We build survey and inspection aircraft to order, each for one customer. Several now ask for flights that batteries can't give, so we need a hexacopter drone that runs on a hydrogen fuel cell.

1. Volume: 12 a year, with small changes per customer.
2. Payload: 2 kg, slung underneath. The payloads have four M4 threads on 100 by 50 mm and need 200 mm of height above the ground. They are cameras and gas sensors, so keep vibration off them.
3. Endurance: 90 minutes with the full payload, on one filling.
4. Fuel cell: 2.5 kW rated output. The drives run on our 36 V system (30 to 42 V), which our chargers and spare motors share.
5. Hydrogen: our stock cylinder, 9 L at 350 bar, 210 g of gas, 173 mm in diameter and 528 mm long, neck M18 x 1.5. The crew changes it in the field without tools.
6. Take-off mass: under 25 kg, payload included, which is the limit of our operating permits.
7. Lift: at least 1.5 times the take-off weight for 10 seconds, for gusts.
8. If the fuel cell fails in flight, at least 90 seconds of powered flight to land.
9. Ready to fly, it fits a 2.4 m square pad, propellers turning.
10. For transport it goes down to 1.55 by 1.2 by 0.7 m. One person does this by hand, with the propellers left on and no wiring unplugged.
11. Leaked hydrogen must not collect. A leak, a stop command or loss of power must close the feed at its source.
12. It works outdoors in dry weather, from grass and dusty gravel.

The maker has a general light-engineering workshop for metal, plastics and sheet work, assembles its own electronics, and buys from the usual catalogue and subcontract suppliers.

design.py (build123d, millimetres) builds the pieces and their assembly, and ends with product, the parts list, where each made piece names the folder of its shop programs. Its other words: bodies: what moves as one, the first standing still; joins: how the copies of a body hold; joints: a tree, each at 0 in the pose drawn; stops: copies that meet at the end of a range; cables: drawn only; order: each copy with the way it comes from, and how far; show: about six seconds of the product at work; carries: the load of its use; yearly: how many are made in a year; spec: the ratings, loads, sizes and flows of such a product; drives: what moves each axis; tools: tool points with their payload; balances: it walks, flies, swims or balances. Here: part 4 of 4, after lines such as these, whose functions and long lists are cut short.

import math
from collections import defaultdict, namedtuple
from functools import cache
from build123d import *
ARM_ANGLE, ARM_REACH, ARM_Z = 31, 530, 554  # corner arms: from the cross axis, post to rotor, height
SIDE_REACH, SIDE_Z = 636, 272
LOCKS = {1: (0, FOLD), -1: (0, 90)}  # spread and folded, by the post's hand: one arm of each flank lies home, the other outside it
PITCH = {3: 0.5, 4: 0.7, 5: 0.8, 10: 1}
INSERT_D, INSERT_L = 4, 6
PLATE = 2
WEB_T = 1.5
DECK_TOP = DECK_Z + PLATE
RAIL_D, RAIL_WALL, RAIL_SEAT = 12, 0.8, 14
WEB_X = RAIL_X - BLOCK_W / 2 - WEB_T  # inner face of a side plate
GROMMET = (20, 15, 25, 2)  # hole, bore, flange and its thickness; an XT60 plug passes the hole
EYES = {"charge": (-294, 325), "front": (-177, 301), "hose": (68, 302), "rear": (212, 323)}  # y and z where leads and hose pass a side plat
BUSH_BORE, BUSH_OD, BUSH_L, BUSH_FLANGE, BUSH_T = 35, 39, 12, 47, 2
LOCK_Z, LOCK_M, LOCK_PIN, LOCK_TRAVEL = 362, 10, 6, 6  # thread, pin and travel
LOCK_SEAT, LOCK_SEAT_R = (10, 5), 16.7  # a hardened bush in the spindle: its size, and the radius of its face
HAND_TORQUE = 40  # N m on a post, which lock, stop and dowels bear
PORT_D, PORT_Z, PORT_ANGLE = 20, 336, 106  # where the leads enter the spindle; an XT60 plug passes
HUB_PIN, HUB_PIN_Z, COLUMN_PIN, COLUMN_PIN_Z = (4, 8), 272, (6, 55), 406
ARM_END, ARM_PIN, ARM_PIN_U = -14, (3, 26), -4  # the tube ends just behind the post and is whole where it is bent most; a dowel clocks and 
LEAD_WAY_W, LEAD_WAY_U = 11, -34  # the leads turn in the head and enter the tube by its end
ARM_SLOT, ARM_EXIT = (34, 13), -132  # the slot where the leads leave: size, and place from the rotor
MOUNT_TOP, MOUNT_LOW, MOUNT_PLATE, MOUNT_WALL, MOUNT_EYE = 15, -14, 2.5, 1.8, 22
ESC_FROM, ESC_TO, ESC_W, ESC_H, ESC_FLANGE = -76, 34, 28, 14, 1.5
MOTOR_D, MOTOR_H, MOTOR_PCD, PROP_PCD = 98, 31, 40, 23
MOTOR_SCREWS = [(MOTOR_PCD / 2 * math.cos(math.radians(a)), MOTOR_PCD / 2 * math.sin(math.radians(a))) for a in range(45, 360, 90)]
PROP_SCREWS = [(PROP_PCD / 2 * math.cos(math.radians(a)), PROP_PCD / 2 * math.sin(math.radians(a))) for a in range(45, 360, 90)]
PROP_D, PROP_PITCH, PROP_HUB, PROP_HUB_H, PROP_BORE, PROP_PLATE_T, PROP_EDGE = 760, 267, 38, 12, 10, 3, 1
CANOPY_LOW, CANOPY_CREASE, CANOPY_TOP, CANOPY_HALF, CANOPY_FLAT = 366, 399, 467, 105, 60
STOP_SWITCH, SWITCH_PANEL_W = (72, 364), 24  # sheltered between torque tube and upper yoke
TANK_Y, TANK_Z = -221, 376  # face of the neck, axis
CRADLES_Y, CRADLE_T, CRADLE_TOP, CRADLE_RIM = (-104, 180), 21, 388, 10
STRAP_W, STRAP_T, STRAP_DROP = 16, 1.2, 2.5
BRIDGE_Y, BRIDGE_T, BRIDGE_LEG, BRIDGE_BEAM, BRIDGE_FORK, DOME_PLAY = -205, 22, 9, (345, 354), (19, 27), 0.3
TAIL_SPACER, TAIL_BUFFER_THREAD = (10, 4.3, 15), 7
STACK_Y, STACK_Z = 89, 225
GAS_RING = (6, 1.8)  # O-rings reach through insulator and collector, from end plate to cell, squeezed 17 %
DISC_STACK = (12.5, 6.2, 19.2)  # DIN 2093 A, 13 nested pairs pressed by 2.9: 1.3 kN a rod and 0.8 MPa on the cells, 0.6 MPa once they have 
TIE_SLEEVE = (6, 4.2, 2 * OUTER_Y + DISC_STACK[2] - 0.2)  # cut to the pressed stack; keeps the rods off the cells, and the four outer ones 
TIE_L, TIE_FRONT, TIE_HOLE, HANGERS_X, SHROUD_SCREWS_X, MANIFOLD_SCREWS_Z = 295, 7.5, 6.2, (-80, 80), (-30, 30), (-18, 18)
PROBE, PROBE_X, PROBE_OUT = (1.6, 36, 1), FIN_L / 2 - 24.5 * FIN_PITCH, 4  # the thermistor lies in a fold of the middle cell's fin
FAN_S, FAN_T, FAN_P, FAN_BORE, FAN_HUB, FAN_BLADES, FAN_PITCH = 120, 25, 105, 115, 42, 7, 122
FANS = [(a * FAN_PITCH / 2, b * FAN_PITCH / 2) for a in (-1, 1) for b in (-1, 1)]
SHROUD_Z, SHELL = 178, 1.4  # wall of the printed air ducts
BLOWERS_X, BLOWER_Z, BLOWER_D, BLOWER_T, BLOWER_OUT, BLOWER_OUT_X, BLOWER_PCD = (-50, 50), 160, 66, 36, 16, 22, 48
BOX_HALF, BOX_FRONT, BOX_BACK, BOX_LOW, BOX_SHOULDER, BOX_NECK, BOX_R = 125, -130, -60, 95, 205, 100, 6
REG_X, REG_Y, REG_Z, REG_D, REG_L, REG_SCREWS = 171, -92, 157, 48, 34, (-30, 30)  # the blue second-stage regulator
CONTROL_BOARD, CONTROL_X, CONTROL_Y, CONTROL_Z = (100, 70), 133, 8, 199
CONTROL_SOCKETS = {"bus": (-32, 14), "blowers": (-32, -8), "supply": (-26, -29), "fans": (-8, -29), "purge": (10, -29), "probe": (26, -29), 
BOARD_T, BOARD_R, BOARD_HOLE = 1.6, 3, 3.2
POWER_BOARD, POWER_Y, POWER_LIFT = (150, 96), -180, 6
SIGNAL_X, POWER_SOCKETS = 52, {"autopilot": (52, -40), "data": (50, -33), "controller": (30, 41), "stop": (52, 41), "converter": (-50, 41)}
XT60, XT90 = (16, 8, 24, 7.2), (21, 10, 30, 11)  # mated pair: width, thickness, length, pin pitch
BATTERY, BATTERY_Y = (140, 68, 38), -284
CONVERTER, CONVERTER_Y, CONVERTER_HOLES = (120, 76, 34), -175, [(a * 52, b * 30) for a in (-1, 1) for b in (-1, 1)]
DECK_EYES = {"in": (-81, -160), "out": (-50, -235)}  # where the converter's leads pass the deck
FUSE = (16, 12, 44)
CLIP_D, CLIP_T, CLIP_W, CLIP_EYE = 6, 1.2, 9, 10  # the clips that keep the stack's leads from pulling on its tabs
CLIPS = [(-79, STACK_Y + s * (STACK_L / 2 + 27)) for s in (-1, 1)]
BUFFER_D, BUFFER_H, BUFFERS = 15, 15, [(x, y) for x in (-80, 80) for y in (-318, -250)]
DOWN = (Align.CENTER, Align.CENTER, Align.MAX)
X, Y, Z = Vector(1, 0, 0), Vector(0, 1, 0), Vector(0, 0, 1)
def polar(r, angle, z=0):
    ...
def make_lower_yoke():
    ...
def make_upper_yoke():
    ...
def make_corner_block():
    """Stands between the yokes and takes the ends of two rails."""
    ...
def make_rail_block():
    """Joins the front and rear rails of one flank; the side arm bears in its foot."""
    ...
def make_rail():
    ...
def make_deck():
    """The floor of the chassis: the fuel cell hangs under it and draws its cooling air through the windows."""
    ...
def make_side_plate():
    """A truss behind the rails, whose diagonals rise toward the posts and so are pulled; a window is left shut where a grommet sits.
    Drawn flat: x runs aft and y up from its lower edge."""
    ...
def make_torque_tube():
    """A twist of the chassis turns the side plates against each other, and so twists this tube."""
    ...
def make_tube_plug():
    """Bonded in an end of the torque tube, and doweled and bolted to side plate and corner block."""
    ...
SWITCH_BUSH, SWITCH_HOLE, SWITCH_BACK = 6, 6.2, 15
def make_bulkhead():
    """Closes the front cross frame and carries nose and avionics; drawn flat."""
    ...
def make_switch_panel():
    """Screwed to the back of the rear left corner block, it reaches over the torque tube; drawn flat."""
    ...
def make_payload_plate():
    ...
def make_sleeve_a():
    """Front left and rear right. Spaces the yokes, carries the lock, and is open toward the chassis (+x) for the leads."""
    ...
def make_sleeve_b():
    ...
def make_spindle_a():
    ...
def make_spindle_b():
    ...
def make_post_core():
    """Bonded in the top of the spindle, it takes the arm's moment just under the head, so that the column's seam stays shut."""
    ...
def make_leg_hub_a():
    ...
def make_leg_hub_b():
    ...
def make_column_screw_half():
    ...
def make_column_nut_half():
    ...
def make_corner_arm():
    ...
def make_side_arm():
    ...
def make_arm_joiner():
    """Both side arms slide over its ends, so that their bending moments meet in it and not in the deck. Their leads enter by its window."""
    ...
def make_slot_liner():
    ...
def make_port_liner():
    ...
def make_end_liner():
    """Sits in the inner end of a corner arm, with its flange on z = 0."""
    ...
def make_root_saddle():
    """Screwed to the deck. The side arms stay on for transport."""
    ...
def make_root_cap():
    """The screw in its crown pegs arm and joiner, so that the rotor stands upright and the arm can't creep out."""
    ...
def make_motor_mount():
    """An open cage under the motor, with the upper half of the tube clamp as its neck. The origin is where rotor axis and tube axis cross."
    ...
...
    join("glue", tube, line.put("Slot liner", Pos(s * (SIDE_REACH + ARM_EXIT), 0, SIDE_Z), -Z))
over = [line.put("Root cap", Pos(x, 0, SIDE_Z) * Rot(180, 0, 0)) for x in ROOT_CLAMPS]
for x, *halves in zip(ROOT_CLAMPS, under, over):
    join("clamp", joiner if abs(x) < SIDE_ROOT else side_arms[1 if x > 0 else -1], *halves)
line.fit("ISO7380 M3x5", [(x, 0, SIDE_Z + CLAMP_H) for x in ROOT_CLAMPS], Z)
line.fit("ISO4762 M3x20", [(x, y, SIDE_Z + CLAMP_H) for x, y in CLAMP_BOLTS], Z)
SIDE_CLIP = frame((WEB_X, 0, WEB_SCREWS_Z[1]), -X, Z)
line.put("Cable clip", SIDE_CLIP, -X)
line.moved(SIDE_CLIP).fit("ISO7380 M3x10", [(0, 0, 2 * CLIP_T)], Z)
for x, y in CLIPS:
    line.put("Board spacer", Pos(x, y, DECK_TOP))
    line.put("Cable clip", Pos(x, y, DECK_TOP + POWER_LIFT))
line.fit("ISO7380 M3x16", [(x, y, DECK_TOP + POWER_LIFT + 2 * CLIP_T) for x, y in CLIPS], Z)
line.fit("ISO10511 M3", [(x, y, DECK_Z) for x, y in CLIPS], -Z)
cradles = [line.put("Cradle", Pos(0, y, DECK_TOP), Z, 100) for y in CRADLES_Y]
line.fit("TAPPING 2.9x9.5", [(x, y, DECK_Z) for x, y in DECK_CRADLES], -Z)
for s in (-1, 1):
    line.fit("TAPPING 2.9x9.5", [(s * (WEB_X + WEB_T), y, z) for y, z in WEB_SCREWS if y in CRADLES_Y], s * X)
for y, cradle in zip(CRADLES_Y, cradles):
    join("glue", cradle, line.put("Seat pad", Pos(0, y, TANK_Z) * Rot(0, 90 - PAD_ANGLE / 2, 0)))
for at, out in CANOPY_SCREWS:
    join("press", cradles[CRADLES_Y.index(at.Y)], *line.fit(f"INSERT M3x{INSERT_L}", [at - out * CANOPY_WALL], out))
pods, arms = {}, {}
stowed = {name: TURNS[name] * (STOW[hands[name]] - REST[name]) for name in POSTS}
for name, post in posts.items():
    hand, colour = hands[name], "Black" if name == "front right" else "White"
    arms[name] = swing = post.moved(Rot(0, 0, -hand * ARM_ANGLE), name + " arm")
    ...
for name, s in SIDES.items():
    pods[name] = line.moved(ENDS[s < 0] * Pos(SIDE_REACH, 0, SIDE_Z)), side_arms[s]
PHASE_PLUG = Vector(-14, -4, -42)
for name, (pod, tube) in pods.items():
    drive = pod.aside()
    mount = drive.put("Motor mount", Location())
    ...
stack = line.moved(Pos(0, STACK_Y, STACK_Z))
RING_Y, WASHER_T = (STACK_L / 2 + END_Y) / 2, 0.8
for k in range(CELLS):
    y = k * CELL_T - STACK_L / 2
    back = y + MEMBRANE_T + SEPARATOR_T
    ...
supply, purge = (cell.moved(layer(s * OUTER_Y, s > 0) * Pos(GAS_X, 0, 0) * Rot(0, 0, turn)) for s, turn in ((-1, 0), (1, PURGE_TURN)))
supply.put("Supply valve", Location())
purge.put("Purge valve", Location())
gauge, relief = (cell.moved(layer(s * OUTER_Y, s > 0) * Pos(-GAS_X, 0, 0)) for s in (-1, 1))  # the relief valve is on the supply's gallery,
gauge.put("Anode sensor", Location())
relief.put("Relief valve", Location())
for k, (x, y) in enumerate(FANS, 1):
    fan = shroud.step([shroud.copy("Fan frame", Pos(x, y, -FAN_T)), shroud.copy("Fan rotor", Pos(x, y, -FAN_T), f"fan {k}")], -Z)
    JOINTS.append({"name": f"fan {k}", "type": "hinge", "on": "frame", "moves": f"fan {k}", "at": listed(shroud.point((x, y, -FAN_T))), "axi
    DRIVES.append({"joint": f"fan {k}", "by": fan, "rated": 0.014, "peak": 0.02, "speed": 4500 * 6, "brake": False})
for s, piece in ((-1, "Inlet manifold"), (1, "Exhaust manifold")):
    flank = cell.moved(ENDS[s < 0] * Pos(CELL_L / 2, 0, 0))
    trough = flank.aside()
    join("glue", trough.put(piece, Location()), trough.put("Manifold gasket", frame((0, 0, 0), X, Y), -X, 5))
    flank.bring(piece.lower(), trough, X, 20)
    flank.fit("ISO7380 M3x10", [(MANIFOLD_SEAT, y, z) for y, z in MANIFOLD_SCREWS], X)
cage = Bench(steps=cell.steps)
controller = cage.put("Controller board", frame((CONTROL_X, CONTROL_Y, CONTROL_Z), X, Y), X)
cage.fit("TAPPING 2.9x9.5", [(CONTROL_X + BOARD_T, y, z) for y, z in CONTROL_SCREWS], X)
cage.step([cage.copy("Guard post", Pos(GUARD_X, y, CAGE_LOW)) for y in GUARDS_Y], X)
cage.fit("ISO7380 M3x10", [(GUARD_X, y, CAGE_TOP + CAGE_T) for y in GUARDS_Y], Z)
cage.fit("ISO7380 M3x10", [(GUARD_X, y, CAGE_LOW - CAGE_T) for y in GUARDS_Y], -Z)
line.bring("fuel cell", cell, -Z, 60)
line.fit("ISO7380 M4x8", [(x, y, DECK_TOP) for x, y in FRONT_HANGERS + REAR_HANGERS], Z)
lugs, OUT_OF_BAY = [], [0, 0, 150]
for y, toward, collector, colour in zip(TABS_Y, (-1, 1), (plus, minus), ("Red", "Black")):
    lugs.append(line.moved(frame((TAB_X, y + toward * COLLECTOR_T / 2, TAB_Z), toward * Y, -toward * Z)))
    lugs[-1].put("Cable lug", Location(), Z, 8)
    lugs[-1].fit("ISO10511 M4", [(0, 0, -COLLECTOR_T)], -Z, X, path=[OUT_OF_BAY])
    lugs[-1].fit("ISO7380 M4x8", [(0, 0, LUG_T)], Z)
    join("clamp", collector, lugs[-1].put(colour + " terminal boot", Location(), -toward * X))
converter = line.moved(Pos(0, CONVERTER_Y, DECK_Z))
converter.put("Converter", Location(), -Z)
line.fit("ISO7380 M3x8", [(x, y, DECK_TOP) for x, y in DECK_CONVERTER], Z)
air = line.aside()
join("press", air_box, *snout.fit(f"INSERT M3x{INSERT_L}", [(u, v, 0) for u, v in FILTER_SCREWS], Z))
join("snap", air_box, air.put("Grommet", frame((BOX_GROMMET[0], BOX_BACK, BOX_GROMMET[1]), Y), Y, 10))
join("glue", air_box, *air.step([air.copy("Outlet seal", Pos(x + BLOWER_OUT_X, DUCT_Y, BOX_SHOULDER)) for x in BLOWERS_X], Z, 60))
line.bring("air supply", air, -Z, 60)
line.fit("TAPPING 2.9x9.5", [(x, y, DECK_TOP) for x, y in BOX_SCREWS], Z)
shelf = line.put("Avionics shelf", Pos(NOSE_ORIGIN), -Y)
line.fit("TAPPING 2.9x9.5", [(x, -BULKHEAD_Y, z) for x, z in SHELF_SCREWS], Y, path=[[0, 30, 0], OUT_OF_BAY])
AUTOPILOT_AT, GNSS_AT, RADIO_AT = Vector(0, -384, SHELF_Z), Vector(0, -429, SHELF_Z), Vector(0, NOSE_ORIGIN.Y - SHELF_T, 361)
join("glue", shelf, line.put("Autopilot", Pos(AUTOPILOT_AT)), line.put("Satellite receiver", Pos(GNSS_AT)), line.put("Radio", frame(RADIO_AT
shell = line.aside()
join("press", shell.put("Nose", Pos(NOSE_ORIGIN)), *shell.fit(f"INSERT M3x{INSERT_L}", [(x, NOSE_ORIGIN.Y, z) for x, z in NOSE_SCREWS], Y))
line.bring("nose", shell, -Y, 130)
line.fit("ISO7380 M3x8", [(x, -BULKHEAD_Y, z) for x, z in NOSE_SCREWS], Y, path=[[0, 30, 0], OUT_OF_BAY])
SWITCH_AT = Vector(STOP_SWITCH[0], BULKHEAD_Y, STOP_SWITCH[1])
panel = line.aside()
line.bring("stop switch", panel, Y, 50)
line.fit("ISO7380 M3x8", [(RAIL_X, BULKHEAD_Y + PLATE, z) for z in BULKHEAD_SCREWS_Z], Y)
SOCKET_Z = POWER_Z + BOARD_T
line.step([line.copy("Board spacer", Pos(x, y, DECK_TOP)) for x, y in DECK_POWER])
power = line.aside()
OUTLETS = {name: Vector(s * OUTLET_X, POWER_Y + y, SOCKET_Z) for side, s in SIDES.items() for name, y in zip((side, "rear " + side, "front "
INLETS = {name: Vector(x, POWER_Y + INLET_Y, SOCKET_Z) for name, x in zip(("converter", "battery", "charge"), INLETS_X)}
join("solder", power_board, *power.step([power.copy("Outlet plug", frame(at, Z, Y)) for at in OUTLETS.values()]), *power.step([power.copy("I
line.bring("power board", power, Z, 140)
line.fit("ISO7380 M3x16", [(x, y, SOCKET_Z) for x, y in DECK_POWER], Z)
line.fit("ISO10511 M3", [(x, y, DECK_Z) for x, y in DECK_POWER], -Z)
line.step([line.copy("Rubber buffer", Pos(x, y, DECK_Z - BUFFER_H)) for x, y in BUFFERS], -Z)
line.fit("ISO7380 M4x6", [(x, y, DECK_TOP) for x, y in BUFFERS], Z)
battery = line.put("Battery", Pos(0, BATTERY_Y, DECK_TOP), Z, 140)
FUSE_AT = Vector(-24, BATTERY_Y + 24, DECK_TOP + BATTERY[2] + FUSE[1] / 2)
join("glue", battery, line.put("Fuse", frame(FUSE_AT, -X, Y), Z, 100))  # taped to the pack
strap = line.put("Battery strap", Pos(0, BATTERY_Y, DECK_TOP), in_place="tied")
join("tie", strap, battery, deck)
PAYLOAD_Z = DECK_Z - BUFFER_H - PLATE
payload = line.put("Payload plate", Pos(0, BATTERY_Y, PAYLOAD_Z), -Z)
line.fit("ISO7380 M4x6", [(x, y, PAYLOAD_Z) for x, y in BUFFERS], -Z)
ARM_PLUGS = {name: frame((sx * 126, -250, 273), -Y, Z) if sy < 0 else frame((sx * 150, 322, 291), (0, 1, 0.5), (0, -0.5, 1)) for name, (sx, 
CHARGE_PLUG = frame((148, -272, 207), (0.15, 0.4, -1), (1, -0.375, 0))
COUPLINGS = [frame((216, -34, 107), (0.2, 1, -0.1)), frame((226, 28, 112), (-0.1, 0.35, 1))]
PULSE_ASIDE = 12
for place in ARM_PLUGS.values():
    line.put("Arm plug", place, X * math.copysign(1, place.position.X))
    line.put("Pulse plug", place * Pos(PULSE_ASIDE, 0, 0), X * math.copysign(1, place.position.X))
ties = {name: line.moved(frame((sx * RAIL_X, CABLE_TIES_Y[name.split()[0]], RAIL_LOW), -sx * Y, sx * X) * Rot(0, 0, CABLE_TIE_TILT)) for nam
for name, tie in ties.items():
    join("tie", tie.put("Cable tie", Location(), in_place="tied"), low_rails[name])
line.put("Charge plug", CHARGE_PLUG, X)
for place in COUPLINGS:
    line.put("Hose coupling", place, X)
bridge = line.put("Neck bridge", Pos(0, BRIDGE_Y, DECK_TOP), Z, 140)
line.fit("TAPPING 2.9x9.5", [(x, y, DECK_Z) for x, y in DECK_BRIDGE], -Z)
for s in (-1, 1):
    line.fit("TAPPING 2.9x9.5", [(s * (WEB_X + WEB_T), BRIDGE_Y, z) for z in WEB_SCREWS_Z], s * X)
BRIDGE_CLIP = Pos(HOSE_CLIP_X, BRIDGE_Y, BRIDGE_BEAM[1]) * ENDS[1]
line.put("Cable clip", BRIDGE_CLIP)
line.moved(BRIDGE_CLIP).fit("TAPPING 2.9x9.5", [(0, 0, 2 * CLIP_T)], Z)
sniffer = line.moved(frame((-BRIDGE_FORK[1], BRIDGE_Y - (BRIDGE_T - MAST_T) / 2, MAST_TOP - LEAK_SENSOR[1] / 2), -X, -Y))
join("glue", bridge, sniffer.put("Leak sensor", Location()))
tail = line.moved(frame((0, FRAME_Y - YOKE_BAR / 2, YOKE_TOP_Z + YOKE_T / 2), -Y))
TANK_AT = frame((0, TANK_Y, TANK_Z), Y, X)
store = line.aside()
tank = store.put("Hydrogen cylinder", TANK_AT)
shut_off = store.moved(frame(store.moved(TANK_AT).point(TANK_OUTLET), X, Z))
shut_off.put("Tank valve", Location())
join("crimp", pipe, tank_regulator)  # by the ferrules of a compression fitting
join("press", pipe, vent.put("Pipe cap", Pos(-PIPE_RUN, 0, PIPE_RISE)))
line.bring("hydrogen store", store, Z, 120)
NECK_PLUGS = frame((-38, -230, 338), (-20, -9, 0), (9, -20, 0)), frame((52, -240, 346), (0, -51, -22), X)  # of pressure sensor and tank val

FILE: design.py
for piece, place in zip(("Sensor plug", "Pulse plug"), NECK_PLUGS):
    line.put(piece, place)
for y, cradle in zip(CRADLES_Y, cradles):
    join("tie", line.put("Tank strap", Pos(0, y, TANK_Z - STRAP_DROP), in_place="tied"), tank, cradle)
line.put("Canopy", Pos(0, 0, CANOPY_LOW), Z, 110)
for at, out in CANOPY_SCREWS:
    line.put("Thumb screw", frame(at, out), out, 10)
for name, (pod, _) in pods.items():
    rotor = pod.moved(Pos(0, 0, MOUNT_TOP + MOTOR_H) * Rot(0, 0, REST[name]), name + " rotor")
    rotor.put("Propeller CCW" if TURNS[name] > 0 else "Propeller CW", Location())
    rotor.put("Propeller plate", Pos(0, 0, PROP_HUB_H))
    rotor.fit("ISO7380 M3x20", [(x, y, PROP_HUB_H + PROP_PLATE_T) for x, y in PROP_SCREWS], Z)


# ================================================================ leads and hoses
def spot(corner):
    """Body and place of a corner, which is a point on the frame, or (bench, point)."""
    bench, at = corner if isinstance(corner, tuple) and len(corner) == 2 else (line, corner)
    return bench.body, bench.point(at)


def cable(d, finish, *corners):
    """A lead through these corners, each rounded as widely as its neighbours allow."""
    spots = [spot(corner) for corner in corners]
    runs = [b - a for (_, a), (_, b) in zip(spots, spots[1:])]
    turns = [0, *[math.tan(math.radians(a.get_angle(b)) / 2) + 1e-3 for a, b in zip(runs, runs[1:])], 0]
    through = [(*spots[0], runs[0])]
    for k, (body, at) in enumerate(spots[1:-1], 1):
        back = turns[k] * min(runs[k - 1].length / (turns[k - 1] + turns[k]), runs[k].length / (turns[k] + turns[k + 1]), 12 * d)
        through += [(body, at - runs[k - 1].normalized() * back, runs[k - 1]), (body, at + runs[k].normalized() * back, runs[k])]
    through.append((*spots[-1], runs[-1]))
    kept = [p for p, after in zip(through, through[1:]) if (after[1] - p[1]).length > 2 or p is through[0]] + through[-1:]
    CABLES.append({"d": d, "finish": finish, "through": [[body, listed(at), listed(way.normalized())] for body, at, way in kept]})


def twin(*corners):
    """A red and a black lead side by side."""
    for colour, shift in ((RED, Vector(0.6, 0.6, 0.6)), (BLACK, Vector(-0.6, -0.6, -0.6))):
        cable(1.6, colour, *[spot(corner)[1] + shift for corner in corners])


def ends(place, length, across=0, lead=16):
    """Where a lead meets each end of a plug, with a point on its way out."""
    at = lambda z: (place * Pos(across, 0, z)).position
    return [at(-lead), at(0)], [at(length), at(length + lead)]


RED, BLACK, GREY, HOSE = "#c8202a rubber", "black rubber", "dark grey rubber", "#e4e8ee plastic"
CORES = [(4, RED, -1, -3), (4, BLACK, 1, 1), (2, GREY, 0, 4)]  # size, colour, pole of the plug, lane in the tube
SIGNAL_Z = SOCKET_Z + 8
LANE_X, LANE_Z = 65, 287  # the rear arms' leads run low through the cradles, 25 from the hose
for name, (pod, _) in pods.items():
    outlet, s = OUTLETS[name], 1 if name.endswith("left") else -1
    for d, colour, pole, lane in CORES:
        pin = pole * XT60[3] / 2
        start = outlet + (0, pin, XT60[2]) if pole else Vector(s * SIGNAL_X, outlet.Y, SIGNAL_Z)
        tail = [(pod, (ARM_EXIT - 70, lane, 0)), (pod, (ARM_EXIT - 17, lane, 0)), (pod, (ARM_EXIT + 23, lane, -22)), (pod, (ESC_FROM, 2 * lane, -22))]
        if name in SIDES:
            z = SIDE_Z + lane
            cable(d, colour, start, (start.X, start.Y, 320), (s * 22, -196 + pin, 320), (s * 3, -172, z + 10), (s * 3, -130, z), (s * 3, -14, z), (s * 17, 0, z), (s * 60, 0, z), *tail)
            continue
        swing, hand, (_, sy) = arms[name], hands[name], POSTS[name]
        near, far = ends(ARM_PLUGS[name], XT60[2], pin if pole else PULSE_ASIDE)
        beside = polar(RAIL_D / 2 + d / 2, 16 * pole if pole else 43)
        tied = ties[name].point(beside)
        eye = Vector(s * WEB_X, *EYES[name.split()[0]]) + ((0, 2.2 * pole, -1) if pole else (0, 0, 3))
        if sy < 0:
            head = [start, (start.X, start.Y, 319), eye + (-s * 15, 0, 1), (tied.X, eye.Y, eye.Z), tied + Y * 11, tied - Y * 9, near[0] - Y * 4]
            loop = [(s * 132, -312, 266 + pin), (s * 172, -330, 296 + pin)]
        else:
            x = s * (LANE_X + 2.2 * pole if pole else LANE_X + 6)
            head = [start, (start.X, start.Y, 310), (x + s * 7, -155, 299), (x, -126, LANE_Z), (x, eye.Y, LANE_Z), eye - X * s * 15, eye + X * s * 19, tied - Y * 17, tied + Y * 17, (s * 146, 291, 277 + pin)]
            loop = [(s * 182, 350, 316 + pin)]
        side, over = polar(lane, hand * PORT_ANGLE + 90), ARM_Z + ARM_PIN[0] / 2 + 2.5
        post = [(swing, polar(40, hand * PORT_ANGLE, PORT_Z - 9) + side), (swing, polar(0, 0, PORT_Z + 6) + side), (swing, (7, lane, COLUMN_PIN_Z - 15)), (swing, (7, lane, COLUMN_PIN_Z + 35)),
                (swing, (0, lane, ARM_Z - 38)), (swing, (LEAD_WAY_U + 4, lane, ARM_Z - 15)), (swing, (LEAD_WAY_U + 4, lane, over)), (swing, (30, lane, over))]
        cable(d, colour, *head, *near[sy < 0:])
        cable(d, colour, *far[:1 + (sy > 0)], *loop, *post, *tail)
    for k in (-1, 0, 1):
        y = k * MR60[3]
        cable(2.5, BLACK, (pod, (ESC_TO, y, -23)), (pod, (54 + 2 * k, y, -23)), (pod, (46 + 2 * k, y, -43 - 3 * k)), (pod, (14, y + PHASE_PLUG.Y, -47 - 3 * k)), (pod, PHASE_PLUG + (12, y, 0)), (pod, PHASE_PLUG + (0, y, 0)))
    cable(5, BLACK, (pod, PHASE_PLUG - X * MR60[2]), (pod, PHASE_PLUG - X * (MR60[2] + 14)), (pod, (-70, -30, -28)), (pod, (-82, -34, 6)), (pod, (-82, -12, 25)), (pod, (-66, 0, 19)), (pod, (-MOTOR_D / 2 - 1, 0, MOUNT_TOP + 2.5)))

inlet = {name: [at + (pole * XT90[3] / 2, 0, XT90[2]) for pole in (-1, 1)] for name, at in INLETS.items()}
front_clip, rear_clip = (Vector(x - CLIP_EYE, y, DECK_TOP + POWER_LIFT + CLIP_T + CLIP_D / 2) for x, y in CLIPS)
from_stack = {RED: [(lugs[0], LUG_BARREL), *[front_clip + Y * v for v in (22.5, CLIP_W / 2, -CLIP_W / 2, -13)], (-78, -90, 273), (-78, -120, 278)],
              BLACK: [(lugs[1], LUG_BARREL), *[rear_clip + Y * v for v in (-22.5, -CLIP_W / 2, CLIP_W / 2, 30)], (-46, 263, 278), (-58, 226, 290), (-61, 180, 294), (-61, -118, 294)]}
for at, (colour, run), pole, level in zip(inlet["converter"], from_stack.items(), (-1, 1), (281, 292)):
    feed, bus = converter.point(CONVERTER_IN - Y * 3.3 * pole), converter.point(CONVERTER_OUT + X * 3.3 * pole)
    x, y = DECK_EYES["in"][0] - 2, DECK_EYES["out"][1] + 1.5
    cable(6, colour, *run, (x, feed.Y, level), (x, feed.Y, feed.Z), feed)
    cable(6, colour, bus, (bus.X, y, bus.Z), (bus.X, y, 275), (at.X - 38, y - 5, 324), (at.X, at.Y, 324), at)
for at, charge, colour, pole in zip(inlet["battery"], inlet["charge"], (RED, BLACK), (-1, 1)):
    over = FUSE_AT - Y * (pole > 0) * (FUSE[0] / 2 + 3)  # the pack's leads lie side by side, far from the compass
    terminal = Vector(-BATTERY[0] / 2, FUSE_AT.Y - 5 * (pole > 0), over.Z - 31)
    rise, fall = [at, (at.X, at.Y, 328), (at.X, over.Y, over.Z + 4)], [terminal + (-16, 0, 31), terminal - X * 16, terminal]
    for run in ([*rise, over], [over - X * FUSE[2], *fall]) if colour == RED else ([*rise, over, over - X * FUSE[2], *fall],):
        cable(5, colour, *run)
    y, z = EYES["charge"][0] + 2.2 * pole, EYES["charge"][1]
    cable(4, colour, charge, (charge.X, charge.Y, z + 3), (70 + 2 * pole, y, z), (122, y, z), (134, y - 6, 262), *ends(CHARGE_PLUG, XT90[2], pole * XT90[3] / 2, 24)[0])

# the plugs of the two boards
POWER_PORTS = {name: Vector(x, POWER_Y + y, SIGNAL_Z) for name, (x, y) in POWER_SOCKETS.items()}
CONTROL_PORTS = {name: Vector(CONTROL_X + BOARD_T + 8, CONTROL_Y + u, CONTROL_Z + v) for name, (u, v) in CONTROL_SOCKETS.items()}


def from_power(name, height):
    at = POWER_PORTS[name]
    return at, (at.X, at.Y, height)


def from_control(name, out=150, aft=0):
    at = CONTROL_PORTS[name]
    return at, (out, at.Y + aft, at.Z)


cable(4, GREY, *from_power("autopilot", 312), (16, -300, 322), (10, -340, 330), (10, AUTOPILOT_AT.Y + 19, 322))
cable(3, GREY, *from_power("data", 316), (12, -300, 326), (4, -340, 330), (4, AUTOPILOT_AT.Y + 19, 322))
cable(3.5, GREY, AUTOPILOT_AT + (34, -8, AUTOPILOT[2]), AUTOPILOT_AT + (34, -8, 28), GNSS_AT + (36, 0, 26), GNSS_AT + (36, 0, 6), GNSS_AT + (GNSS[0] / 2, 0, 6))
cable(3, GREY, AUTOPILOT_AT + (-34, 0, AUTOPILOT[2]), AUTOPILOT_AT + (-34, 0, 40), RADIO_AT + (-36, -6, 0), RADIO_AT + (-RADIO[0] / 2, -6, 0))
cable(3.5, GREY, *from_power("stop", 299), (LANE_X + 10, -118, LANE_Z + 1), (LANE_X + 10, 235, LANE_Z), (STOP_SWITCH[0], 285, 320), SWITCH_AT - Y * (SWITCH_BACK + 25), SWITCH_AT - Y * SWITCH_BACK)
setting = converter.point(CONVERTER_IN + Z * 10)
cable(2.5, GREY, *from_power("converter", 284), (-72, -141, 282), (-77, setting.Y, 275), (-77, setting.Y, setting.Z), setting)

cable(4, GREY, *from_power("controller", 290), (46, -112, 283), (52, -70, 266), (100, -58, 265), (140, -58, 265), (170, -52, 244), *from_control("bus", 174)[::-1])
cable(3, GREY, *from_control("blowers", 170), (170, -52, 188), (150, -58, 172), (130, -52, 140), (60, -46, 120), *[(0, BOX_BACK + v, BOX_GROMMET[1]) for v in (16, 2, -4, -20)], (BLOWERS_X[0] + 14, -80, 116), (BLOWERS_X[0] + 8, -80, BLOWER_Z - 32))
cable(3, GREY, (BLOWERS_X[0] + BLOWER_D / 2 - 2, -80, BLOWER_Z - 11), (0, -80, BLOWER_Z - 16), (BLOWERS_X[1] - BLOWER_D / 2 + 2, -80, BLOWER_Z - 11))
twin(*from_control("supply"), (166, -18, 168), (166, -30, 146), (120, -48, 146), (52, -50, 170), (supply, VALVE_LEADS - X * 14), (supply, VALVE_LEADS))
for k, (x, y) in enumerate(FANS):
    port, z = CONTROL_PORTS["fans"], SHROUD_Z - FAN_T
    cable(3, BLACK, *from_control("fans"), (165, port.Y, 166), (165, port.Y + 3 * k, z - 12), (128, STACK_Y + y, z - 8 - k), (x + 12, STACK_Y + y, z - 12), (x + 12, STACK_Y + y, z))
twin(*from_control("purge"), (165, 22, 168), (165, 70, 172), (134, 110, 186), (130, 228, 186), (purge, VALVE_LEADS - X * 17), (purge, VALVE_LEADS))
cable(2, GREY, *from_control("probe"), (163, 36, 174), (168, 66, 187), (140, 94, 250), (128, 96, 265), (70, 94, 265), (probe, (0, 15, PROBE[2] / 2)), (probe, (0, 0, PROBE[2] / 2)))
tank = line.moved(TANK_AT)
to_neck = [*map(Vector, ((174, 70, 198), (144, 88, 250), (130, 88, 265), (58, 88, 266), (58, 50, 290.5), (58, -122, 290.5), (40, -200, 306), (-4, -215, 336)))]
second, third = ([at - Vector(3, 3, 0) * k for at in to_neck] for k in (1, 2))
(sensor_in, sensor_out), (valve_in, valve_out) = (ends(place, XT60[2]) for place in NECK_PLUGS)
cable(3, GREY, *from_control("pressure", 164, 4), *to_neck, sensor_in[1])
cable(3, GREY, sensor_out[0], (-80, -249, 338), (-80, TANK_Y + TANK_SENSOR.Z, TANK_Z), (tank, TANK_SENSOR))
cable(2.5, GREY, *from_control("pressure", 162, 4), *second, (-32, -226, 345), (-32, -220, 390), (sniffer, (0, -LEAK_SENSOR[1] / 2 - 12, 5)), (sniffer, (0, -LEAK_SENSOR[1] / 2, 5)))
cable(2.5, GREY, *from_control("tank", 166), *third[:-1], *valve_in)
cable(2.5, GREY, valve_out[0], (shut_off, VALVE_LEADS + (-14, 0, 23)), (shut_off, VALVE_LEADS - X * 14), (shut_off, VALVE_LEADS))
cable(2.5, GREY, *from_control("anode", 172), (172, -8, 160), (164, -34, 138), (110, -42, 134), (gauge, (0, -85, 11)), (gauge, (0, -5.5, 11)))

# hydrogen: 8 bar from the tank valve, in two clips and a grommet, to the line regulator; 0.6 bar on to the supply valve; the lines of purge and relief valve out at the back
regulator = Vector(REG_X, REG_Y, REG_Z)


def coupled(k, far, lead):
    """A hose from its seat in one end of a coupling, by the mouth, to its first corner."""
    return [(COUPLINGS[k] * Pos(0, 0, COUPLING_L + out if far else -out)).position for out in (-HOSE_SEAT, 0, lead)]


clipped = [[(clip * Pos(-CLIP_EYE, 0, CLIP_T + CLIP_D / 2)).position + Y * v for v in (-reach - 9, -reach, reach, reach + 9)] for clip, reach in ((BRIDGE_CLIP, BRIDGE_T / 2), (SIDE_CLIP, CLIP_W / 2))]
eye = Vector(WEB_X, *EYES["hose"])
cable(6, HOSE, (shut_off, VALVE_PORT), (shut_off, VALVE_PORT - Y * 15), (78, -246, 360), *clipped[0], (82, -145, 322), (77, -120, 312), (77, -85, 312), *clipped[1], eye + (-22, -30, 12), eye + (-22, 0, 1), eye + (30, 0, -1),
      (170, 78, 256), (180, 74, 190), *coupled(1, True, 20)[::-1])
cable(6, HOSE, *coupled(1, False, 18), *coupled(0, True, 0)[1::-1])
cable(6, HOSE, *coupled(0, False, 26), regulator + REG_INLET + Y * 26, regulator + REG_INLET)
cable(6, HOSE, regulator + REG_OUTLET, regulator + REG_OUTLET + (6, 24, -6), (212, -10, 122), (204, 44, 128), (170, 50, 126), (140, 0, 122), (supply, VALVE_PORT - Y * 72), (supply, VALVE_PORT))
cable(6, HOSE, (purge, VALVE_PORT), (purge, VALVE_PORT - Y * 24), (-130, 270, 170))
cable(6, HOSE, (relief, Z * RELIEF_L), (relief, Z * (RELIEF_L + 30)), (100, 300, 190))

# ================================================================ pieces
CARBON, PRINTED, BRIGHT, DARK = "#1c1c1e plastic", "#202022 plastic", "aluminium", "black anodised"
MOTOR, FAN = "brushless outrunner motor 98 x 31, 36 slots, 42 poles, 100 KV, 36 V 36 A", "axial fan with brushless motor, 120 x 120 x 25, 36 V 10 W, 4,500 rpm, governed up to 60 V"
LOCK = f"precision index plunger M{LOCK_M}x1, hardened and ground pin {LOCK_PIN} with a cone of 1 in 5, travel {LOCK_TRAVEL}, spring 10 N"
AL, AL_HARD, LAMINATE = "aluminium 6061-T6", "aluminium 7075-T6", "phenolic laminate"


def made(folder, material, finish, **words):
    return {"folder": folder, "material": material, "finish": finish, **words}


def bought(name, material, finish, grams, *threads, **words):
    return {"bought": name, "material": material, "finish": finish, "grams": grams, **({"threads": list(threads)} if threads else {}), **words}


def thread(d, start, end, male=False, pitch=None):
    return {"male": male, "d": d, "pitch": pitch or PITCH[d], "from": listed(start), "to": listed(end)}


STUD = thread(5, (0, 0, 0), (0, 0, -PORT_THREAD), True)
PIECES = {
    "Deck": made("deck", LAMINATE, CARBON), "Side plate": made("side_plate", AL_HARD, DARK), "Switch panel": made("switch_panel", LAMINATE, CARBON),
    "Bulkhead": made("bulkhead", LAMINATE, CARBON), "Payload plate": made("payload_plate", LAMINATE, CARBON), "Leg plate": made("leg_plate", AL_HARD, DARK),
    "Torque tube": made("torque_tube", AL, DARK), "Tube plug": made("tube_plug", AL, DARK),
    "Lower yoke": made("lower_yoke", AL, BRIGHT), "Upper yoke": made("upper_yoke", AL, BRIGHT),
    "Corner block": made("corner_block", AL, DARK), "Rail block": made("rail_block", AL, DARK),
    "Root saddle": made("root_saddle", AL, BRIGHT), "Root cap": made("root_cap", AL, BRIGHT),
    "Rail": made("rail", AL_HARD, "dark grey anodised"), "Corner arm": made("corner_arm", AL_HARD, DARK), "Side arm": made("side_arm", AL_HARD, DARK),
    "Arm joiner": made("arm_joiner", AL_HARD, BRIGHT), "Slot liner": made("slot_liner", "PA12", PRINTED), "Port liner": made("port_liner", "PA12", PRINTED),
    "End liner": made("end_liner", "PA12", PRINTED), "Relief pipe": made("relief_pipe", "stainless steel 316", "stainless steel"),
    "Post sleeve A": made("sleeve_a", AL, BRIGHT), "Post sleeve B": made("sleeve_b", AL, BRIGHT),
    "Spindle A": made("spindle_a", AL_HARD, BRIGHT), "Spindle B": made("spindle_b", AL_HARD, BRIGHT), "Post core": made("post_core", AL_HARD, BRIGHT),
    "Leg hub A": made("leg_hub_a", AL, BRIGHT), "Leg hub B": made("leg_hub_b", AL, BRIGHT), "Leg spacer": made("leg_spacer", AL, BRIGHT), "Foot": made("foot", AL, BRIGHT),
    "White column screw half": made("column_screw_half", "PA12", "white plastic"), "White column nut half": made("column_nut_half", "PA12", "white plastic"),
    "Black column screw half": made("column_screw_half", "PA12", PRINTED), "Black column nut half": made("column_nut_half", "PA12", PRINTED),
    "Motor mount": made("motor_mount", AL, BRIGHT), "Mount cap": made("mount_cap", AL, BRIGHT), "Propeller plate": made("propeller_plate", AL, DARK),
    "Canopy": made("canopy", "ABS", "#2b2c30 paint"), "Nose": made("nose", "PA12", "#2b2c30 paint"),
    "Avionics shelf": made("avionics_shelf", "PA12", PRINTED), "Cradle": made("cradle", "PA12", PRINTED), "Neck bridge": made("neck_bridge", "PA12", PRINTED),
    "Separator plate": made("separator", "titanium grade 2", "titanium"), "Cooling fin": made("cooling_fin", "aluminium 3003-H14", "nickel"), "Port seal": made("port_seal", "rubber EPDM", "black rubber"),
    "End plate": made("end_plate", AL, DARK), "Collector": made("collector", "copper", "gold"),
    "Insulator": made("insulator", "PET", "black plastic"), "Manifold gasket": made("gasket", "foam", "black foam"), "Outlet seal": made("outlet_seal", "foam", "black foam"),
    "Air filter": made("air_filter", "foam", "dark grey foam"), "Filter cap": made("filter_cap", "PA12", PRINTED),
    "Fan shroud": made("shroud", "PA12", PRINTED), "Fan guard": made("fan_guard", "PA12", PRINTED),
    "Inlet manifold": made("inlet_manifold", "PA12", PRINTED), "Exhaust manifold": made("exhaust_manifold", "PA12", PRINTED),
    "Air box": made("air_box", "PA12", PRINTED), "Guard post": made("guard_post", AL, BRIGHT),
    "Power board": made("power_board", "FR4", "black plastic"), "Controller board": made("controller_board", "FR4", "black plastic"),
    "Motor base": bought(MOTOR, "aluminium 7075", DARK, 45, *[thread(4, (x, y, 0), (x, y, 6)) for x, y in MOTOR_SCREWS]),
    "Motor winding": bought(MOTOR, "copper on silicon steel", "copper", 145),
    "Motor bearing": bought(MOTOR, "bearing steel", "steel", 15),
    "Motor bell": bought(MOTOR, "aluminium, steel and magnets", DARK, 110, *[thread(3, (x, y, MOTOR_H), (x, y, MOTOR_H - 5.8)) for x, y in PROP_SCREWS]),
    "Propeller CCW": bought("carbon propeller 30 x 10.5, anticlockwise", "carbon fibre", "#4a4e57 plastic", 90),
    "Propeller CW": bought("carbon propeller 30 x 10.5, clockwise", "carbon fibre", "#4a4e57 plastic", 90),
    "Speed controller": bought("brushless speed controller, up to 60 V, 60 A, in a finned case with bullet sockets", "aluminium", BRIGHT, 73),
    "Phase plug": bought("MR60 three-pole plug and socket, 60 A", "PA6", "#f0c030 plastic", 9),
    "Arm plug": bought("XT60 plug and socket, 60 A", "PA6", "#f0b428 plastic", 7),
    "Pulse plug": bought("two-pole latching plug and socket, 3 A", "PA6", "black plastic", 1),
    "Sensor plug": bought("three-pole latching plug and socket, 3 A", "PA6", "black plastic", 1),
    "Fuse": bought("in-line holder with bolt-down fuse, 100 A 58 V", "PA6", "black plastic", 22),
    "Outlet plug": bought("XT60 board socket with plug, 60 A", "PA6", "#f0b428 plastic", 7),
    "Inlet plug": bought("XT90 board socket with plug, 90 A", "PA6", "#f0b428 plastic", 14),
    "Charge plug": bought("XT90 socket with cap, 90 A", "PA6", "#f0b428 plastic", 10),
    "Bush": bought(f"flanged plain bush {BUSH_BORE} x {BUSH_OD} x {BUSH_L}, flange {BUSH_FLANGE}, plastic", "filled pa6 with solid lubricant", "dark grey plastic", 5.5),
    "Lock body": bought(LOCK, "stainless steel", "stainless steel", 8, thread(LOCK_M, (0, 0, 0), (0, 0, -LOCK_THREAD), True)),
    "Lock pin": bought(LOCK, "stainless steel", "stainless steel", 14),
    "Lock seat": bought(f"positioning bush {LOCK_SEAT[0]} x {LOCK_SEAT[1]} for a conical pin {LOCK_PIN}, hardened and ground", "hardened stainless steel", "steel", 2.1),
    "Hydrogen cylinder": bought("carbon-wrapped hydrogen cylinder, 9 L, 350 bar, with 210 g of gas", "carbon fibre on aluminium", "#303030 plastic", 2860, thread(18, (0, 0, 0), (0, 0, 22), pitch=1.5)),
    "Tank regulator": bought("hydrogen cylinder regulator M18x1.5, 350 to 8 bar, with hand valve, excess-flow valve 60 L/min, relief device with 6 mm compression fitting, and 5 V pressure sensor", "aluminium", BRIGHT, 250,
                             thread(18, (0, 0, 0), (0, 0, 18), True, 1.5), thread(5, TANK_OUTLET, TANK_OUTLET - X * (PORT_THREAD + 2))),
    "Tank valve": bought("hydrogen solenoid valve, 10 bar, banjo M5 with face seal, self-sealing outlet, normally closed, 12 V 2 W", "stainless steel", "stainless steel", 38, STUD),
    "Pipe cap": bought("blow-off rain cap for a 6 mm vent pipe", "rubber EPDM", BLACK, 0.2, flexible=True),
    "Relief valve": bought("hydrogen relief valve M5 with face seal, set to 1 bar, seat 2.5, for 6 mm hose", "stainless steel", "stainless steel", 16, STUD),
    "Anode sensor": bought("hydrogen pressure sensor M5 with face seal, 0 to 2.5 bar, 5 V", "stainless steel", "stainless steel", 10, STUD),
    "Converter": bought("step-down DC/DC converter, 40 to 100 V in, 41 V 70 A out, 2.5 kW, 98 %, with input current limit, isolated input that sets the output current, fan and flying leads", "aluminium", DARK, 320,
                        *[thread(3, (x, y, 0), (x, y, -8)) for x, y in CONVERTER_HOLES]),
    "Line regulator": bought("hydrogen line regulator, 8 to 0.6 bar, for 6 mm hose", "aluminium and acetal", "#aebfe6 plastic", 95),
    "Hose coupling": bought("self-sealing push-in coupling for 6 mm hose", "acetal", "#33508f plastic", 7),
    "Supply valve": bought("hydrogen solenoid valve, 10 bar, banjo M5 with face seal, orifice 1.2, normally closed, 12 V 2 W", "stainless steel", "stainless steel", 38, STUD),
    "Purge valve": bought("hydrogen purge solenoid valve, banjo M5 with face seal, orifice 0.6, normally closed, 12 V 2 W", "stainless steel", "stainless steel", 38, STUD),
    "Thermistor": bought("flat NTC thermistor probe, 10 k, insulated", "polyimide", "#b8742a plastic", 0.5),
    "Leak sensor": bought("hydrogen leak sensor, 0 to 4 %, analogue output, 5 V 0.2 W", "ABS", "black plastic", 6),
    "Disc spring stack": bought("stack of 26 disc springs DIN 2093 A 12.5, in 13 nested pairs, 1320 N as fitted", "spring steel", "blackened steel", 13),
    "Seat pad": bought("self-adhesive rubber strip 21 x 2, cut to length", "rubber EPDM", "black rubber", 9),
    "Tail buffer": bought("rubber stop buffer 15 x 15 M4, one tapped hole", "rubber NR", "black rubber", 5, thread(4, (0, 0, 0), (0, 0, TAIL_BUFFER_THREAD))),
    "Buffer spacer": bought("aluminium round spacer M4 x 15, plain, outside 10", "aluminium", BRIGHT, 2.6),
    "Thumb screw": bought("knurled thumb screw M3 x 6, with collar, head 12 x 7.5", "steel", "blackened steel", 3.5, thread(3, (0, 0, 0), (0, 0, -THUMB_SCREW[1]), True)),
    "Red terminal boot": bought("rubber terminal boot for an M4 stud, red", "rubber EPDM", RED, 2, flexible=True),
    "Black terminal boot": bought("rubber terminal boot for an M4 stud, black", "rubber EPDM", BLACK, 2, flexible=True),
    "Membrane assembly": bought("PEM membrane electrode assembly, 65 cm2, with seal and cathode foil", "ionomer, carbon paper and foil", "#2a2a2a plastic", 7),
    "Fan frame": bought(FAN, "pbt, glass-filled", "black plastic", 70), "Fan rotor": bought(FAN, "pbt, glass-filled", "dark grey plastic", 50),
    "Blower": bought("brushless radial blower 66 mm, 36 V 30 W, with driver for up to 60 V", "PC-ABS", "black plastic", 110, *[thread(3, p, p + Z * 8) for p in BLOWER_HOLES]),
    "Tank strap": bought("hook-and-loop cinch strap 16 x 750", "fabric", "black fabric", 11, flexible=True),
    "Battery strap": bought("hook-and-loop cinch strap 16 x 300", "fabric", "black fabric", 5, flexible=True),
    "Battery": bought("lithium polymer battery, 10 cells 37 V 3 Ah 45 C, with balancing and protection board and thermistor", "lithium polymer", "#24458c plastic", 760),
    "Autopilot": bought("autopilot on its carrier, 5 V 3 W, with damped inertial units and barometer", "ABS", "#d9661f plastic", 75),
    "Satellite receiver": bought("satellite receiver with patch aerial and compass, 5 V 0.5 W", "ABS", "black plastic", 35),
    "Radio": bought("control and telemetry radio 2.4 GHz, 5 V 2 W", "ABS", "black plastic", 20),
    "Stop switch": bought("miniature toggle switch with locking lever, two poles, on-on, gold contacts, 60 V 1 A, bush M6x0.75", "brass", "nickel", 6, thread(SWITCH_BUSH, (0, 0, 0), (0, 0, 8), True, 0.75)),
    "Switch nut": bought("panel nut M6x0.75", "brass", "nickel", 0.6, thread(SWITCH_BUSH, (0, 0, 0), (0, 0, 2), pitch=0.75)),
    "Rod sleeve": bought("glass-epoxy tube 6 x 4.2, ground outside, cut to length", "FR4", "#b9c48a plastic", 7.4),
    "Rubber buffer": bought("rubber buffer mount 15 x 15 M4, two tapped holes", "rubber NR", "black rubber", 7, thread(4, (0, 0, 0), (0, 0, 5)), thread(4, (0, 0, BUFFER_H), (0, 0, BUFFER_H - 5))),
    "Board spacer": bought("aluminium round spacer M3 x 6, plain, outside 6", "aluminium", BRIGHT, 0.3),
    "Cable clip": bought("nylon P-clip for a 6 mm cable, M3", "PA6", "black plastic", 0.6),
    "Grommet": bought("rubber grommet for a 5 mm hole, 5 x 3, 1.5 mm panel", "rubber NBR", "black rubber", 0.2, flexible=True),
    **{piece: bought(f"rubber grommet for a {GROMMET[0]} mm hole, {GROMMET[0]} x {GROMMET[1]}, {panel} mm panel", "rubber", "black rubber", 1.9, flexible=True) for piece, panel in (("Side grommet", WEB_T), ("Deck grommet", PLATE))},
    "Cable tie": bought("cable tie 2.5 x 100, nylon, 80 N", "PA6", "black plastic", 0.3, flexible=True),
    "Cable lug": bought("crimp cable lug M4, 10 mm2, with insulated barrel", "copper", "tin", 4),
    **{piece: {"bought": size} for piece, size in FASTENERS.items()}}

if __name__ == "__main__":
    def placed(piece, shape):
        return [place * shape for place in PLACES[piece]]

    assembly = Compound(children=[
        *placed("Deck", make_deck()),  # Deck
        *placed("Side plate", make_side_plate()),  # Side plate
        *placed("Bulkhead", make_bulkhead()),  # Bulkhead
        *placed("Switch panel", make_switch_panel()),  # Switch panel
        *placed("Torque tube", make_torque_tube()),  # Torque tube
        *placed("Tube plug", make_tube_plug()),  # Tube plug
        *placed("Payload plate", make_payload_plate()),  # Payload plate
        *placed("Leg plate", make_leg_plate()),  # Leg plate
        *placed("Lower yoke", make_lower_yoke()),  # Lower yoke
        *placed("Upper yoke", make_upper_yoke()),  # Upper yoke
        *placed("Corner block", make_corner_block()),  # Corner block
        *placed("Rail block", make_rail_block()),  # Rail block
        *placed("Root saddle", make_root_saddle()),  # Root saddle
        *placed("Root cap", make_root_cap()),  # Root cap
        *placed("Rail", make_rail()),  # Rail
        *placed("Corner arm", make_corner_arm()),  # Corner arm
        *placed("Side arm", make_side_arm()),  # Side arm
        *placed("Arm joiner", make_arm_joiner()),  # Arm joiner
        *placed("Slot liner", make_slot_liner()),  # Slot liner
        *placed("Port liner", make_port_liner()),  # Port liner
        *placed("End liner", make_end_liner()),  # End liner
        *placed("Relief pipe", make_relief_pipe()),  # Relief pipe
        *placed("Post sleeve A", make_sleeve_a()),  # Post sleeve A
        *placed("Post sleeve B", make_sleeve_b()),  # Post sleeve B
        *placed("Spindle A", make_spindle_a()),  # Spindle A
        *placed("Spindle B", make_spindle_b()),  # Spindle B
        *placed("Post core", make_post_core()),  # Post core
        *placed("Leg hub A", make_leg_hub_a()),  # Leg hub A
        *placed("Leg hub B", make_leg_hub_b()),  # Leg hub B
        *placed("Leg spacer", make_leg_spacer()),  # Leg spacer
        *placed("Foot", make_foot()),  # Foot
        *placed("White column screw half", make_column_screw_half()),  # White column screw half
        *placed("White column nut half", make_column_nut_half()),  # White column nut half
        *placed("Black column screw half", make_column_screw_half()),  # Black column screw half
        *placed("Black column nut half", make_column_nut_half()),  # Black column nut half
        *placed("Motor mount", make_motor_mount()),  # Motor mount
        *placed("Mount cap", make_mount_cap()),  # Mount cap
        *placed("Propeller plate", make_propeller_plate()),  # Propeller plate
        *placed("Canopy", make_canopy()),  # Canopy
        *placed("Nose", make_nose()),  # Nose
        *placed("Avionics shelf", make_avionics_shelf()),  # Avionics shelf
        *placed("Cradle", make_cradle()),  # Cradle
        *placed("Neck bridge", make_neck_bridge()),  # Neck bridge
        *placed("Separator plate", make_separator()),  # Separator plate
        *placed("Cooling fin", make_cooling_fin()),  # Cooling fin
        *placed("Port seal", make_port_seal()),  # Port seal
        *placed("End plate", make_end_plate()),  # End plate
        *placed("Collector", make_collector()),  # Collector
        *placed("Insulator", make_insulator()),  # Insulator
        *placed("Manifold gasket", make_gasket()),  # Manifold gasket
        *placed("Outlet seal", make_outlet_seal()),  # Outlet seal
        *placed("Air filter", make_air_filter()),  # Air filter
        *placed("Filter cap", make_filter_cap()),  # Filter cap
        *placed("Fan shroud", make_shroud()),  # Fan shroud
        *placed("Fan guard", make_fan_guard()),  # Fan guard
        *placed("Inlet manifold", make_inlet_manifold()),  # Inlet manifold
        *placed("Exhaust manifold", make_exhaust_manifold()),  # Exhaust manifold

        *placed("Air box", make_air_box()),  # Air box
        *placed("Guard post", make_guard_post()),  # Guard post
        *placed("Power board", make_power_board()),  # Power board
        *placed("Controller board", make_controller_board()),  # Controller board
        *placed("Motor base", make_motor_base()),  # Motor base
        *placed("Motor winding", make_motor_winding()),  # Motor winding
        *placed("Motor bearing", make_motor_bearing()),  # Motor bearing
        *placed("Motor bell", make_motor_bell()),  # Motor bell
        *placed("Propeller CCW", make_propeller_ccw()),  # Propeller CCW
        *placed("Propeller CW", make_propeller_cw()),  # Propeller CW
        *placed("Speed controller", make_speed_controller()),  # Speed controller
        *placed("Phase plug", make_plug(*MR60)),  # Phase plug
        *placed("Arm plug", make_plug(*XT60)),  # Arm plug
        *placed("Pulse plug", make_plug(*PULSE_PLUG)),  # Pulse plug
        *placed("Sensor plug", make_plug(*SENSOR_PLUG)),  # Sensor plug
        *placed("Fuse", make_fuse()),  # Fuse
        *placed("Outlet plug", make_plug(*XT60)),  # Outlet plug
        *placed("Inlet plug", make_plug(*XT90)),  # Inlet plug
        *placed("Charge plug", make_plug(*XT90)),  # Charge plug
        *placed("Bush", make_bush()),  # Bush
        *placed("Lock body", make_lock_body()),  # Lock body
        *placed("Lock pin", make_lock_pin()),  # Lock pin
        *placed("Lock seat", make_lock_seat()),  # Lock seat
        *placed("Hydrogen cylinder", make_cylinder()),  # Hydrogen cylinder
        *placed("Tank regulator", make_tank_regulator()),  # Tank regulator
        *placed("Tank valve", make_valve()),  # Tank valve
        *placed("Pipe cap", make_pipe_cap()),  # Pipe cap
        *placed("Line regulator", make_line_regulator()),  # Line regulator
        *placed("Hose coupling", make_hose_coupling()),  # Hose coupling
        *placed("Supply valve", make_valve()),  # Supply valve
        *placed("Purge valve", make_valve()),  # Purge valve
        *placed("Relief valve", make_relief_valve()),  # Relief valve
        *placed("Anode sensor", make_anode_sensor()),  # Anode sensor
        *placed("Converter", make_converter()),  # Converter
        *placed("Thermistor", make_thermistor()),  # Thermistor
        *placed("Leak sensor", make_leak_sensor()),  # Leak sensor
        *placed("Disc spring stack", make_ring(*DISC_STACK)),  # Disc spring stack
        *placed("Seat pad", make_seat_pad()),  # Seat pad
        *placed("Tail buffer", make_tail_buffer()),  # Tail buffer
        *placed("Buffer spacer", make_ring(*TAIL_SPACER)),  # Buffer spacer
        *placed("Thumb screw", make_thumb_screw()),  # Thumb screw
        *placed("Red terminal boot", make_boot(1)),  # Red terminal boot
        *placed("Black terminal boot", make_boot(-1)),  # Black terminal boot
        *placed("Membrane assembly", make_membrane()),  # Membrane assembly
        *placed("Fan frame", make_fan_frame()),  # Fan frame
        *placed("Fan rotor", make_fan_rotor()),  # Fan rotor
        *placed("Blower", make_blower()),  # Blower
        *placed("Tank strap", make_tank_strap()),  # Tank strap
        *placed("Battery strap", make_battery_strap()),  # Battery strap
        *placed("Battery", make_battery()),  # Battery
        *placed("Autopilot", make_autopilot()),  # Autopilot
        *placed("Satellite receiver", make_gnss()),  # Satellite receiver
        *placed("Radio", make_radio()),  # Radio
        *placed("Stop switch", make_stop_switch()),  # Stop switch
        *placed("Switch nut", make_switch_nut()),  # Switch nut
        *placed("Rod sleeve", make_ring(*TIE_SLEEVE)),  # Rod sleeve
        *placed("Rubber buffer", make_buffer()),  # Rubber buffer
        *placed("Board spacer", make_ring(6, 3.2, POWER_LIFT)),  # Board spacer
        *placed("Cable clip", make_cable_clip()),  # Cable clip
        *placed("Grommet", make_grommet(1.5, 5, 3, 8, 1.5)),  # Grommet
        *placed("Side grommet", make_grommet(WEB_T, *GROMMET)),  # Side grommet
        *placed("Deck grommet", make_grommet(PLATE, *GROMMET)),  # Deck grommet
        *placed("Cable tie", make_cable_tie()),  # Cable tie
        *placed("Cable lug", make_cable_lug()),  # Cable lug
        *placed("Button screw M3x8", make_screw("ISO7380", 3, 8)),  # Button screw M3x8
        *placed("Cap screw M4x25", make_screw("ISO4762", 4, 25)),  # Cap screw M4x25
        *placed("Button screw M4x20", make_screw("ISO7380", 4, 20)),  # Button screw M4x20
        *placed("Button screw M4x25", make_screw("ISO7380", 4, 25)),  # Button screw M4x25
        *placed("Button screw M4x35", make_screw("ISO7380", 4, 35)),  # Button screw M4x35
        *placed("Countersunk screw M3x16", make_screw("ISO10642", 3, 16)),  # Countersunk screw M3x16
        *placed("Dowel 6x14", make_pin(6, 14)),  # Dowel 6x14
        *placed("Dowel 4x24", make_pin(4, 24)),  # Dowel 4x24
        *placed("Dowel 3x26", make_pin(3, 26)),  # Dowel 3x26
        *placed("Button screw M3x6", make_screw("ISO7380", 3, 6)),  # Button screw M3x6
        *placed("Cap screw M3x20", make_screw("ISO4762", 3, 20)),  # Cap screw M3x20
        *placed("Button screw M3x16", make_screw("ISO7380", 3, 16)),  # Button screw M3x16
        *placed("Lock nut M3", make_nut(3, locking=True)),  # Lock nut M3
        *placed("Tapping screw 2.9x9.5", make_screw("TAPPING", 2.9, 9.5)),  # Tapping screw 2.9x9.5
        *placed("Insert M3x6", make_ring(INSERT_D, 3, INSERT_L, DOWN)),  # Insert M3x6
        *placed("Dowel 4x8", make_pin(4, 8)),  # Dowel 4x8
        *placed("Button screw M3x10", make_screw("ISO7380", 3, 10)),  # Button screw M3x10
        *placed("Button screw M4x40", make_screw("ISO7380", 4, 40)),  # Button screw M4x40
        *placed("Lock nut M4", make_nut(4, locking=True)),  # Lock nut M4
        *placed("Dowel 6x55", make_pin(6, 55)),  # Dowel 6x55
        *placed("Cap screw M3x16", make_screw("ISO4762", 3, 16)),  # Cap screw M3x16
        *placed("Cap screw M3x30", make_screw("ISO4762", 3, 30)),  # Cap screw M3x30
        *placed("Cap screw M4x8", make_screw("ISO4762", 4, 8)),  # Cap screw M4x8
        *placed("Button screw M3x5", make_screw("ISO7380", 3, 5)),  # Button screw M3x5
        *placed("Cap screw M3x12", make_screw("ISO4762", 3, 12)),  # Cap screw M3x12
        *placed("O-ring 6x1.8", make_o_ring(*GAS_RING)),  # O-ring 6x1.8
        *placed("Tie rod M4x295", make_pin(4, TIE_L, DOWN)),  # Tie rod M4x295
        *placed("Washer M4", make_ring(9, 4.3, WASHER_T)),  # Washer M4
        *placed("Cap screw M3x8", make_screw("ISO4762", 3, 8)),  # Cap screw M3x8
        *placed("Tapping screw 3.5x38", make_screw("TAPPING", 3.5, 38)),  # Tapping screw 3.5x38
        *placed("Button screw M4x8", make_screw("ISO7380", 4, 8)),  # Button screw M4x8
        *placed("Button screw M4x6", make_screw("ISO7380", 4, 6)),  # Button screw M4x6
        *placed("Button screw M3x20", make_screw("ISO7380", 3, 20)),  # Button screw M3x20
    ])


def fold_and_spread():
    """The blades are stowed, the home arms fold, then the outer ones, and all four lock, with every blade fore and aft as the foam of the transport case takes it; they spread in the reverse order."""
    pulled = {name + " lock": LOCK_TRAVEL for name in POSTS}
    free = {**pulled, **{name + " rotor": turn for name, turn in stowed.items()}, **{name + " rotor": 90 for name in SIDES}}
    home, outer = ({name + " fold": LOCKS[hand][1] for name in POSTS if hands[name] == hand} for hand in (1, -1))
    folding = [(free, 0.2), (home, 0.7), (outer, 0.6), (dict.fromkeys(pulled, 0), 0.3)]
    spreading = [(pulled, 0.3), (dict.fromkeys(outer, 0), 0.6), (dict.fromkeys(home, 0), 0.7), (dict.fromkeys(free, 0), 0.2)]
    return [{"move": move, "seconds": seconds} for move, seconds in folding + spreading]


SPIN = 360 * 4
product = {
    "name": "Fuel cell hexacopter, Mark I",
    "yearly": 12,
    "pieces": PIECES,
    "bodies": BODIES,
    "joins": JOINS,
    "joints": JOINTS,
    "stops": STOPS,
    "drives": DRIVES,
    "tools": [{"on": payload, "at": [0, BATTERY_Y, PAYLOAD_Z], "payload_kg": 2}],
    "balances": True,
    # Stack, 75 V at most on open circuit and 45 V at its rated 55.5 A, 2.5 kW: two 10 mm2 leads take it to the converter alone, which bears 100 V and never draws more than that current.
    # Bus, 30 to 42 V, with a suppressor: the converter feeds it up to 41 V and 70 A on two 10 mm2 leads and an ideal diode, the battery on two 6 mm2 leads and a 100 A fuse; both end in XT90 plugs on the power board.
    # Shunts there measure both currents, and a grey lead asks the converter for the bus's current and 6 A more: the battery is kept at 4.1 V a cell, and gives only what is wanted beyond the stack's rating.
    # Hover at 21.8 kg (19 kg, 0.8 kg of leads, 2 kg of payload) is 1.21 kW ideal; with rotors of 0.70, drives of 0.83, 100 W for fans, blowers and avionics and the converter, 2.23 kW: 89 % of the rating, 45 A, 95 minutes.
    # The autopilot holds the bus under 110 A, which lifts 1.45 times that weight for 3 minutes, down to 3.6 V a cell, and lets 135 A pass for 10 s, which lifts 1.7 times; the battery alone lands it within 2 minutes.
    # Six speed controllers, 60 A each, set to coast: 36 A at most, each behind a 40 A fuse, on 2.5 mm2 leads from XT60 plugs to their bullet sockets, a grey two-core pulse lead from the autopilot by way of the power board, three phase leads and an MR60 plug to the motor.
    # 5 V, 3 A, from the power board: autopilot, and from it radio and satellite receiver, which holds the compass. No motor has a brake or an encoder. The charge lead has a 5 A fuse on the power board.
    # The controller board takes 3 A from the bus through a 5 A fuse and switches four fans (1.1 A) and two blowers (1.7 A); its 12 V, 3 A, feeds tank, supply and purge valve (0.2 A each), its 5 V thermistor, both pressure sensors and leak sensor.
    # It shuts tank and supply valve on a leak and at 0.8 bar on the anodes; the relief valve opens at 1 bar, and passes under 1.4 bar all that the supply valve's orifice lets in from 8 bar.
    # The purge valve's orifice is half as wide as the supply valve's, so that a purge neither empties the anodes nor shuts the cylinder's excess-flow valve
    # Its four-core lead brings it the converter's current and the pilot's stop, and takes gas pressures, stack heat and leak alarm to the power board, both ways as serial data; a grey four-core lead passes these and both currents to the autopilot and brings the stop back, and the radio links the autopilot to the pilot.
    # The stop switch, behind a locking lever, sets or resets the latch that holds the power board's main switch, so that a broken lead changes nothing; at stop it cuts all six drives, converter and controller, and both gas valves fall shut.
    # At the start a resistor charges the drives' capacitors before the main switch closes. The stop switch is worked with the rotors at rest. The drives run only once the pilot has armed them by radio, and the radio's motor cut is the stop from a distance, on which the controller also shuts tank and supply valve.
    "cables": CABLES,
    "order": line.steps,
    "show": [*fold_and_spread(), {"move": {drive["joint"]: SPIN for drive in DRIVES}, "seconds": 3.5, "steady": True}],
    "carries": [{"on": [payload], "newtons": 20}],
    "spec": {"grams": 18000, "volts": 36, "watts": 2500, "run_hours": 1.5,
             "flows": [{"of": "hydrogen", "bar": 0.6, "in": listed(supply.point(VALVE_PORT + Y)), "out": listed(purge.point(VALVE_PORT + Y))}],
             "loads": [*[{"on": f"Motor mount-{k}", "newtons": 90, "way": [0, 0, 1], "at": listed(pod.point(Z * MOUNT_TOP))} for k, (pod, _) in enumerate(pods.values(), 1) if k in (1, 5)],
                       {"joint": "front left fold", "newton_metres": HAND_TORQUE}]},
}
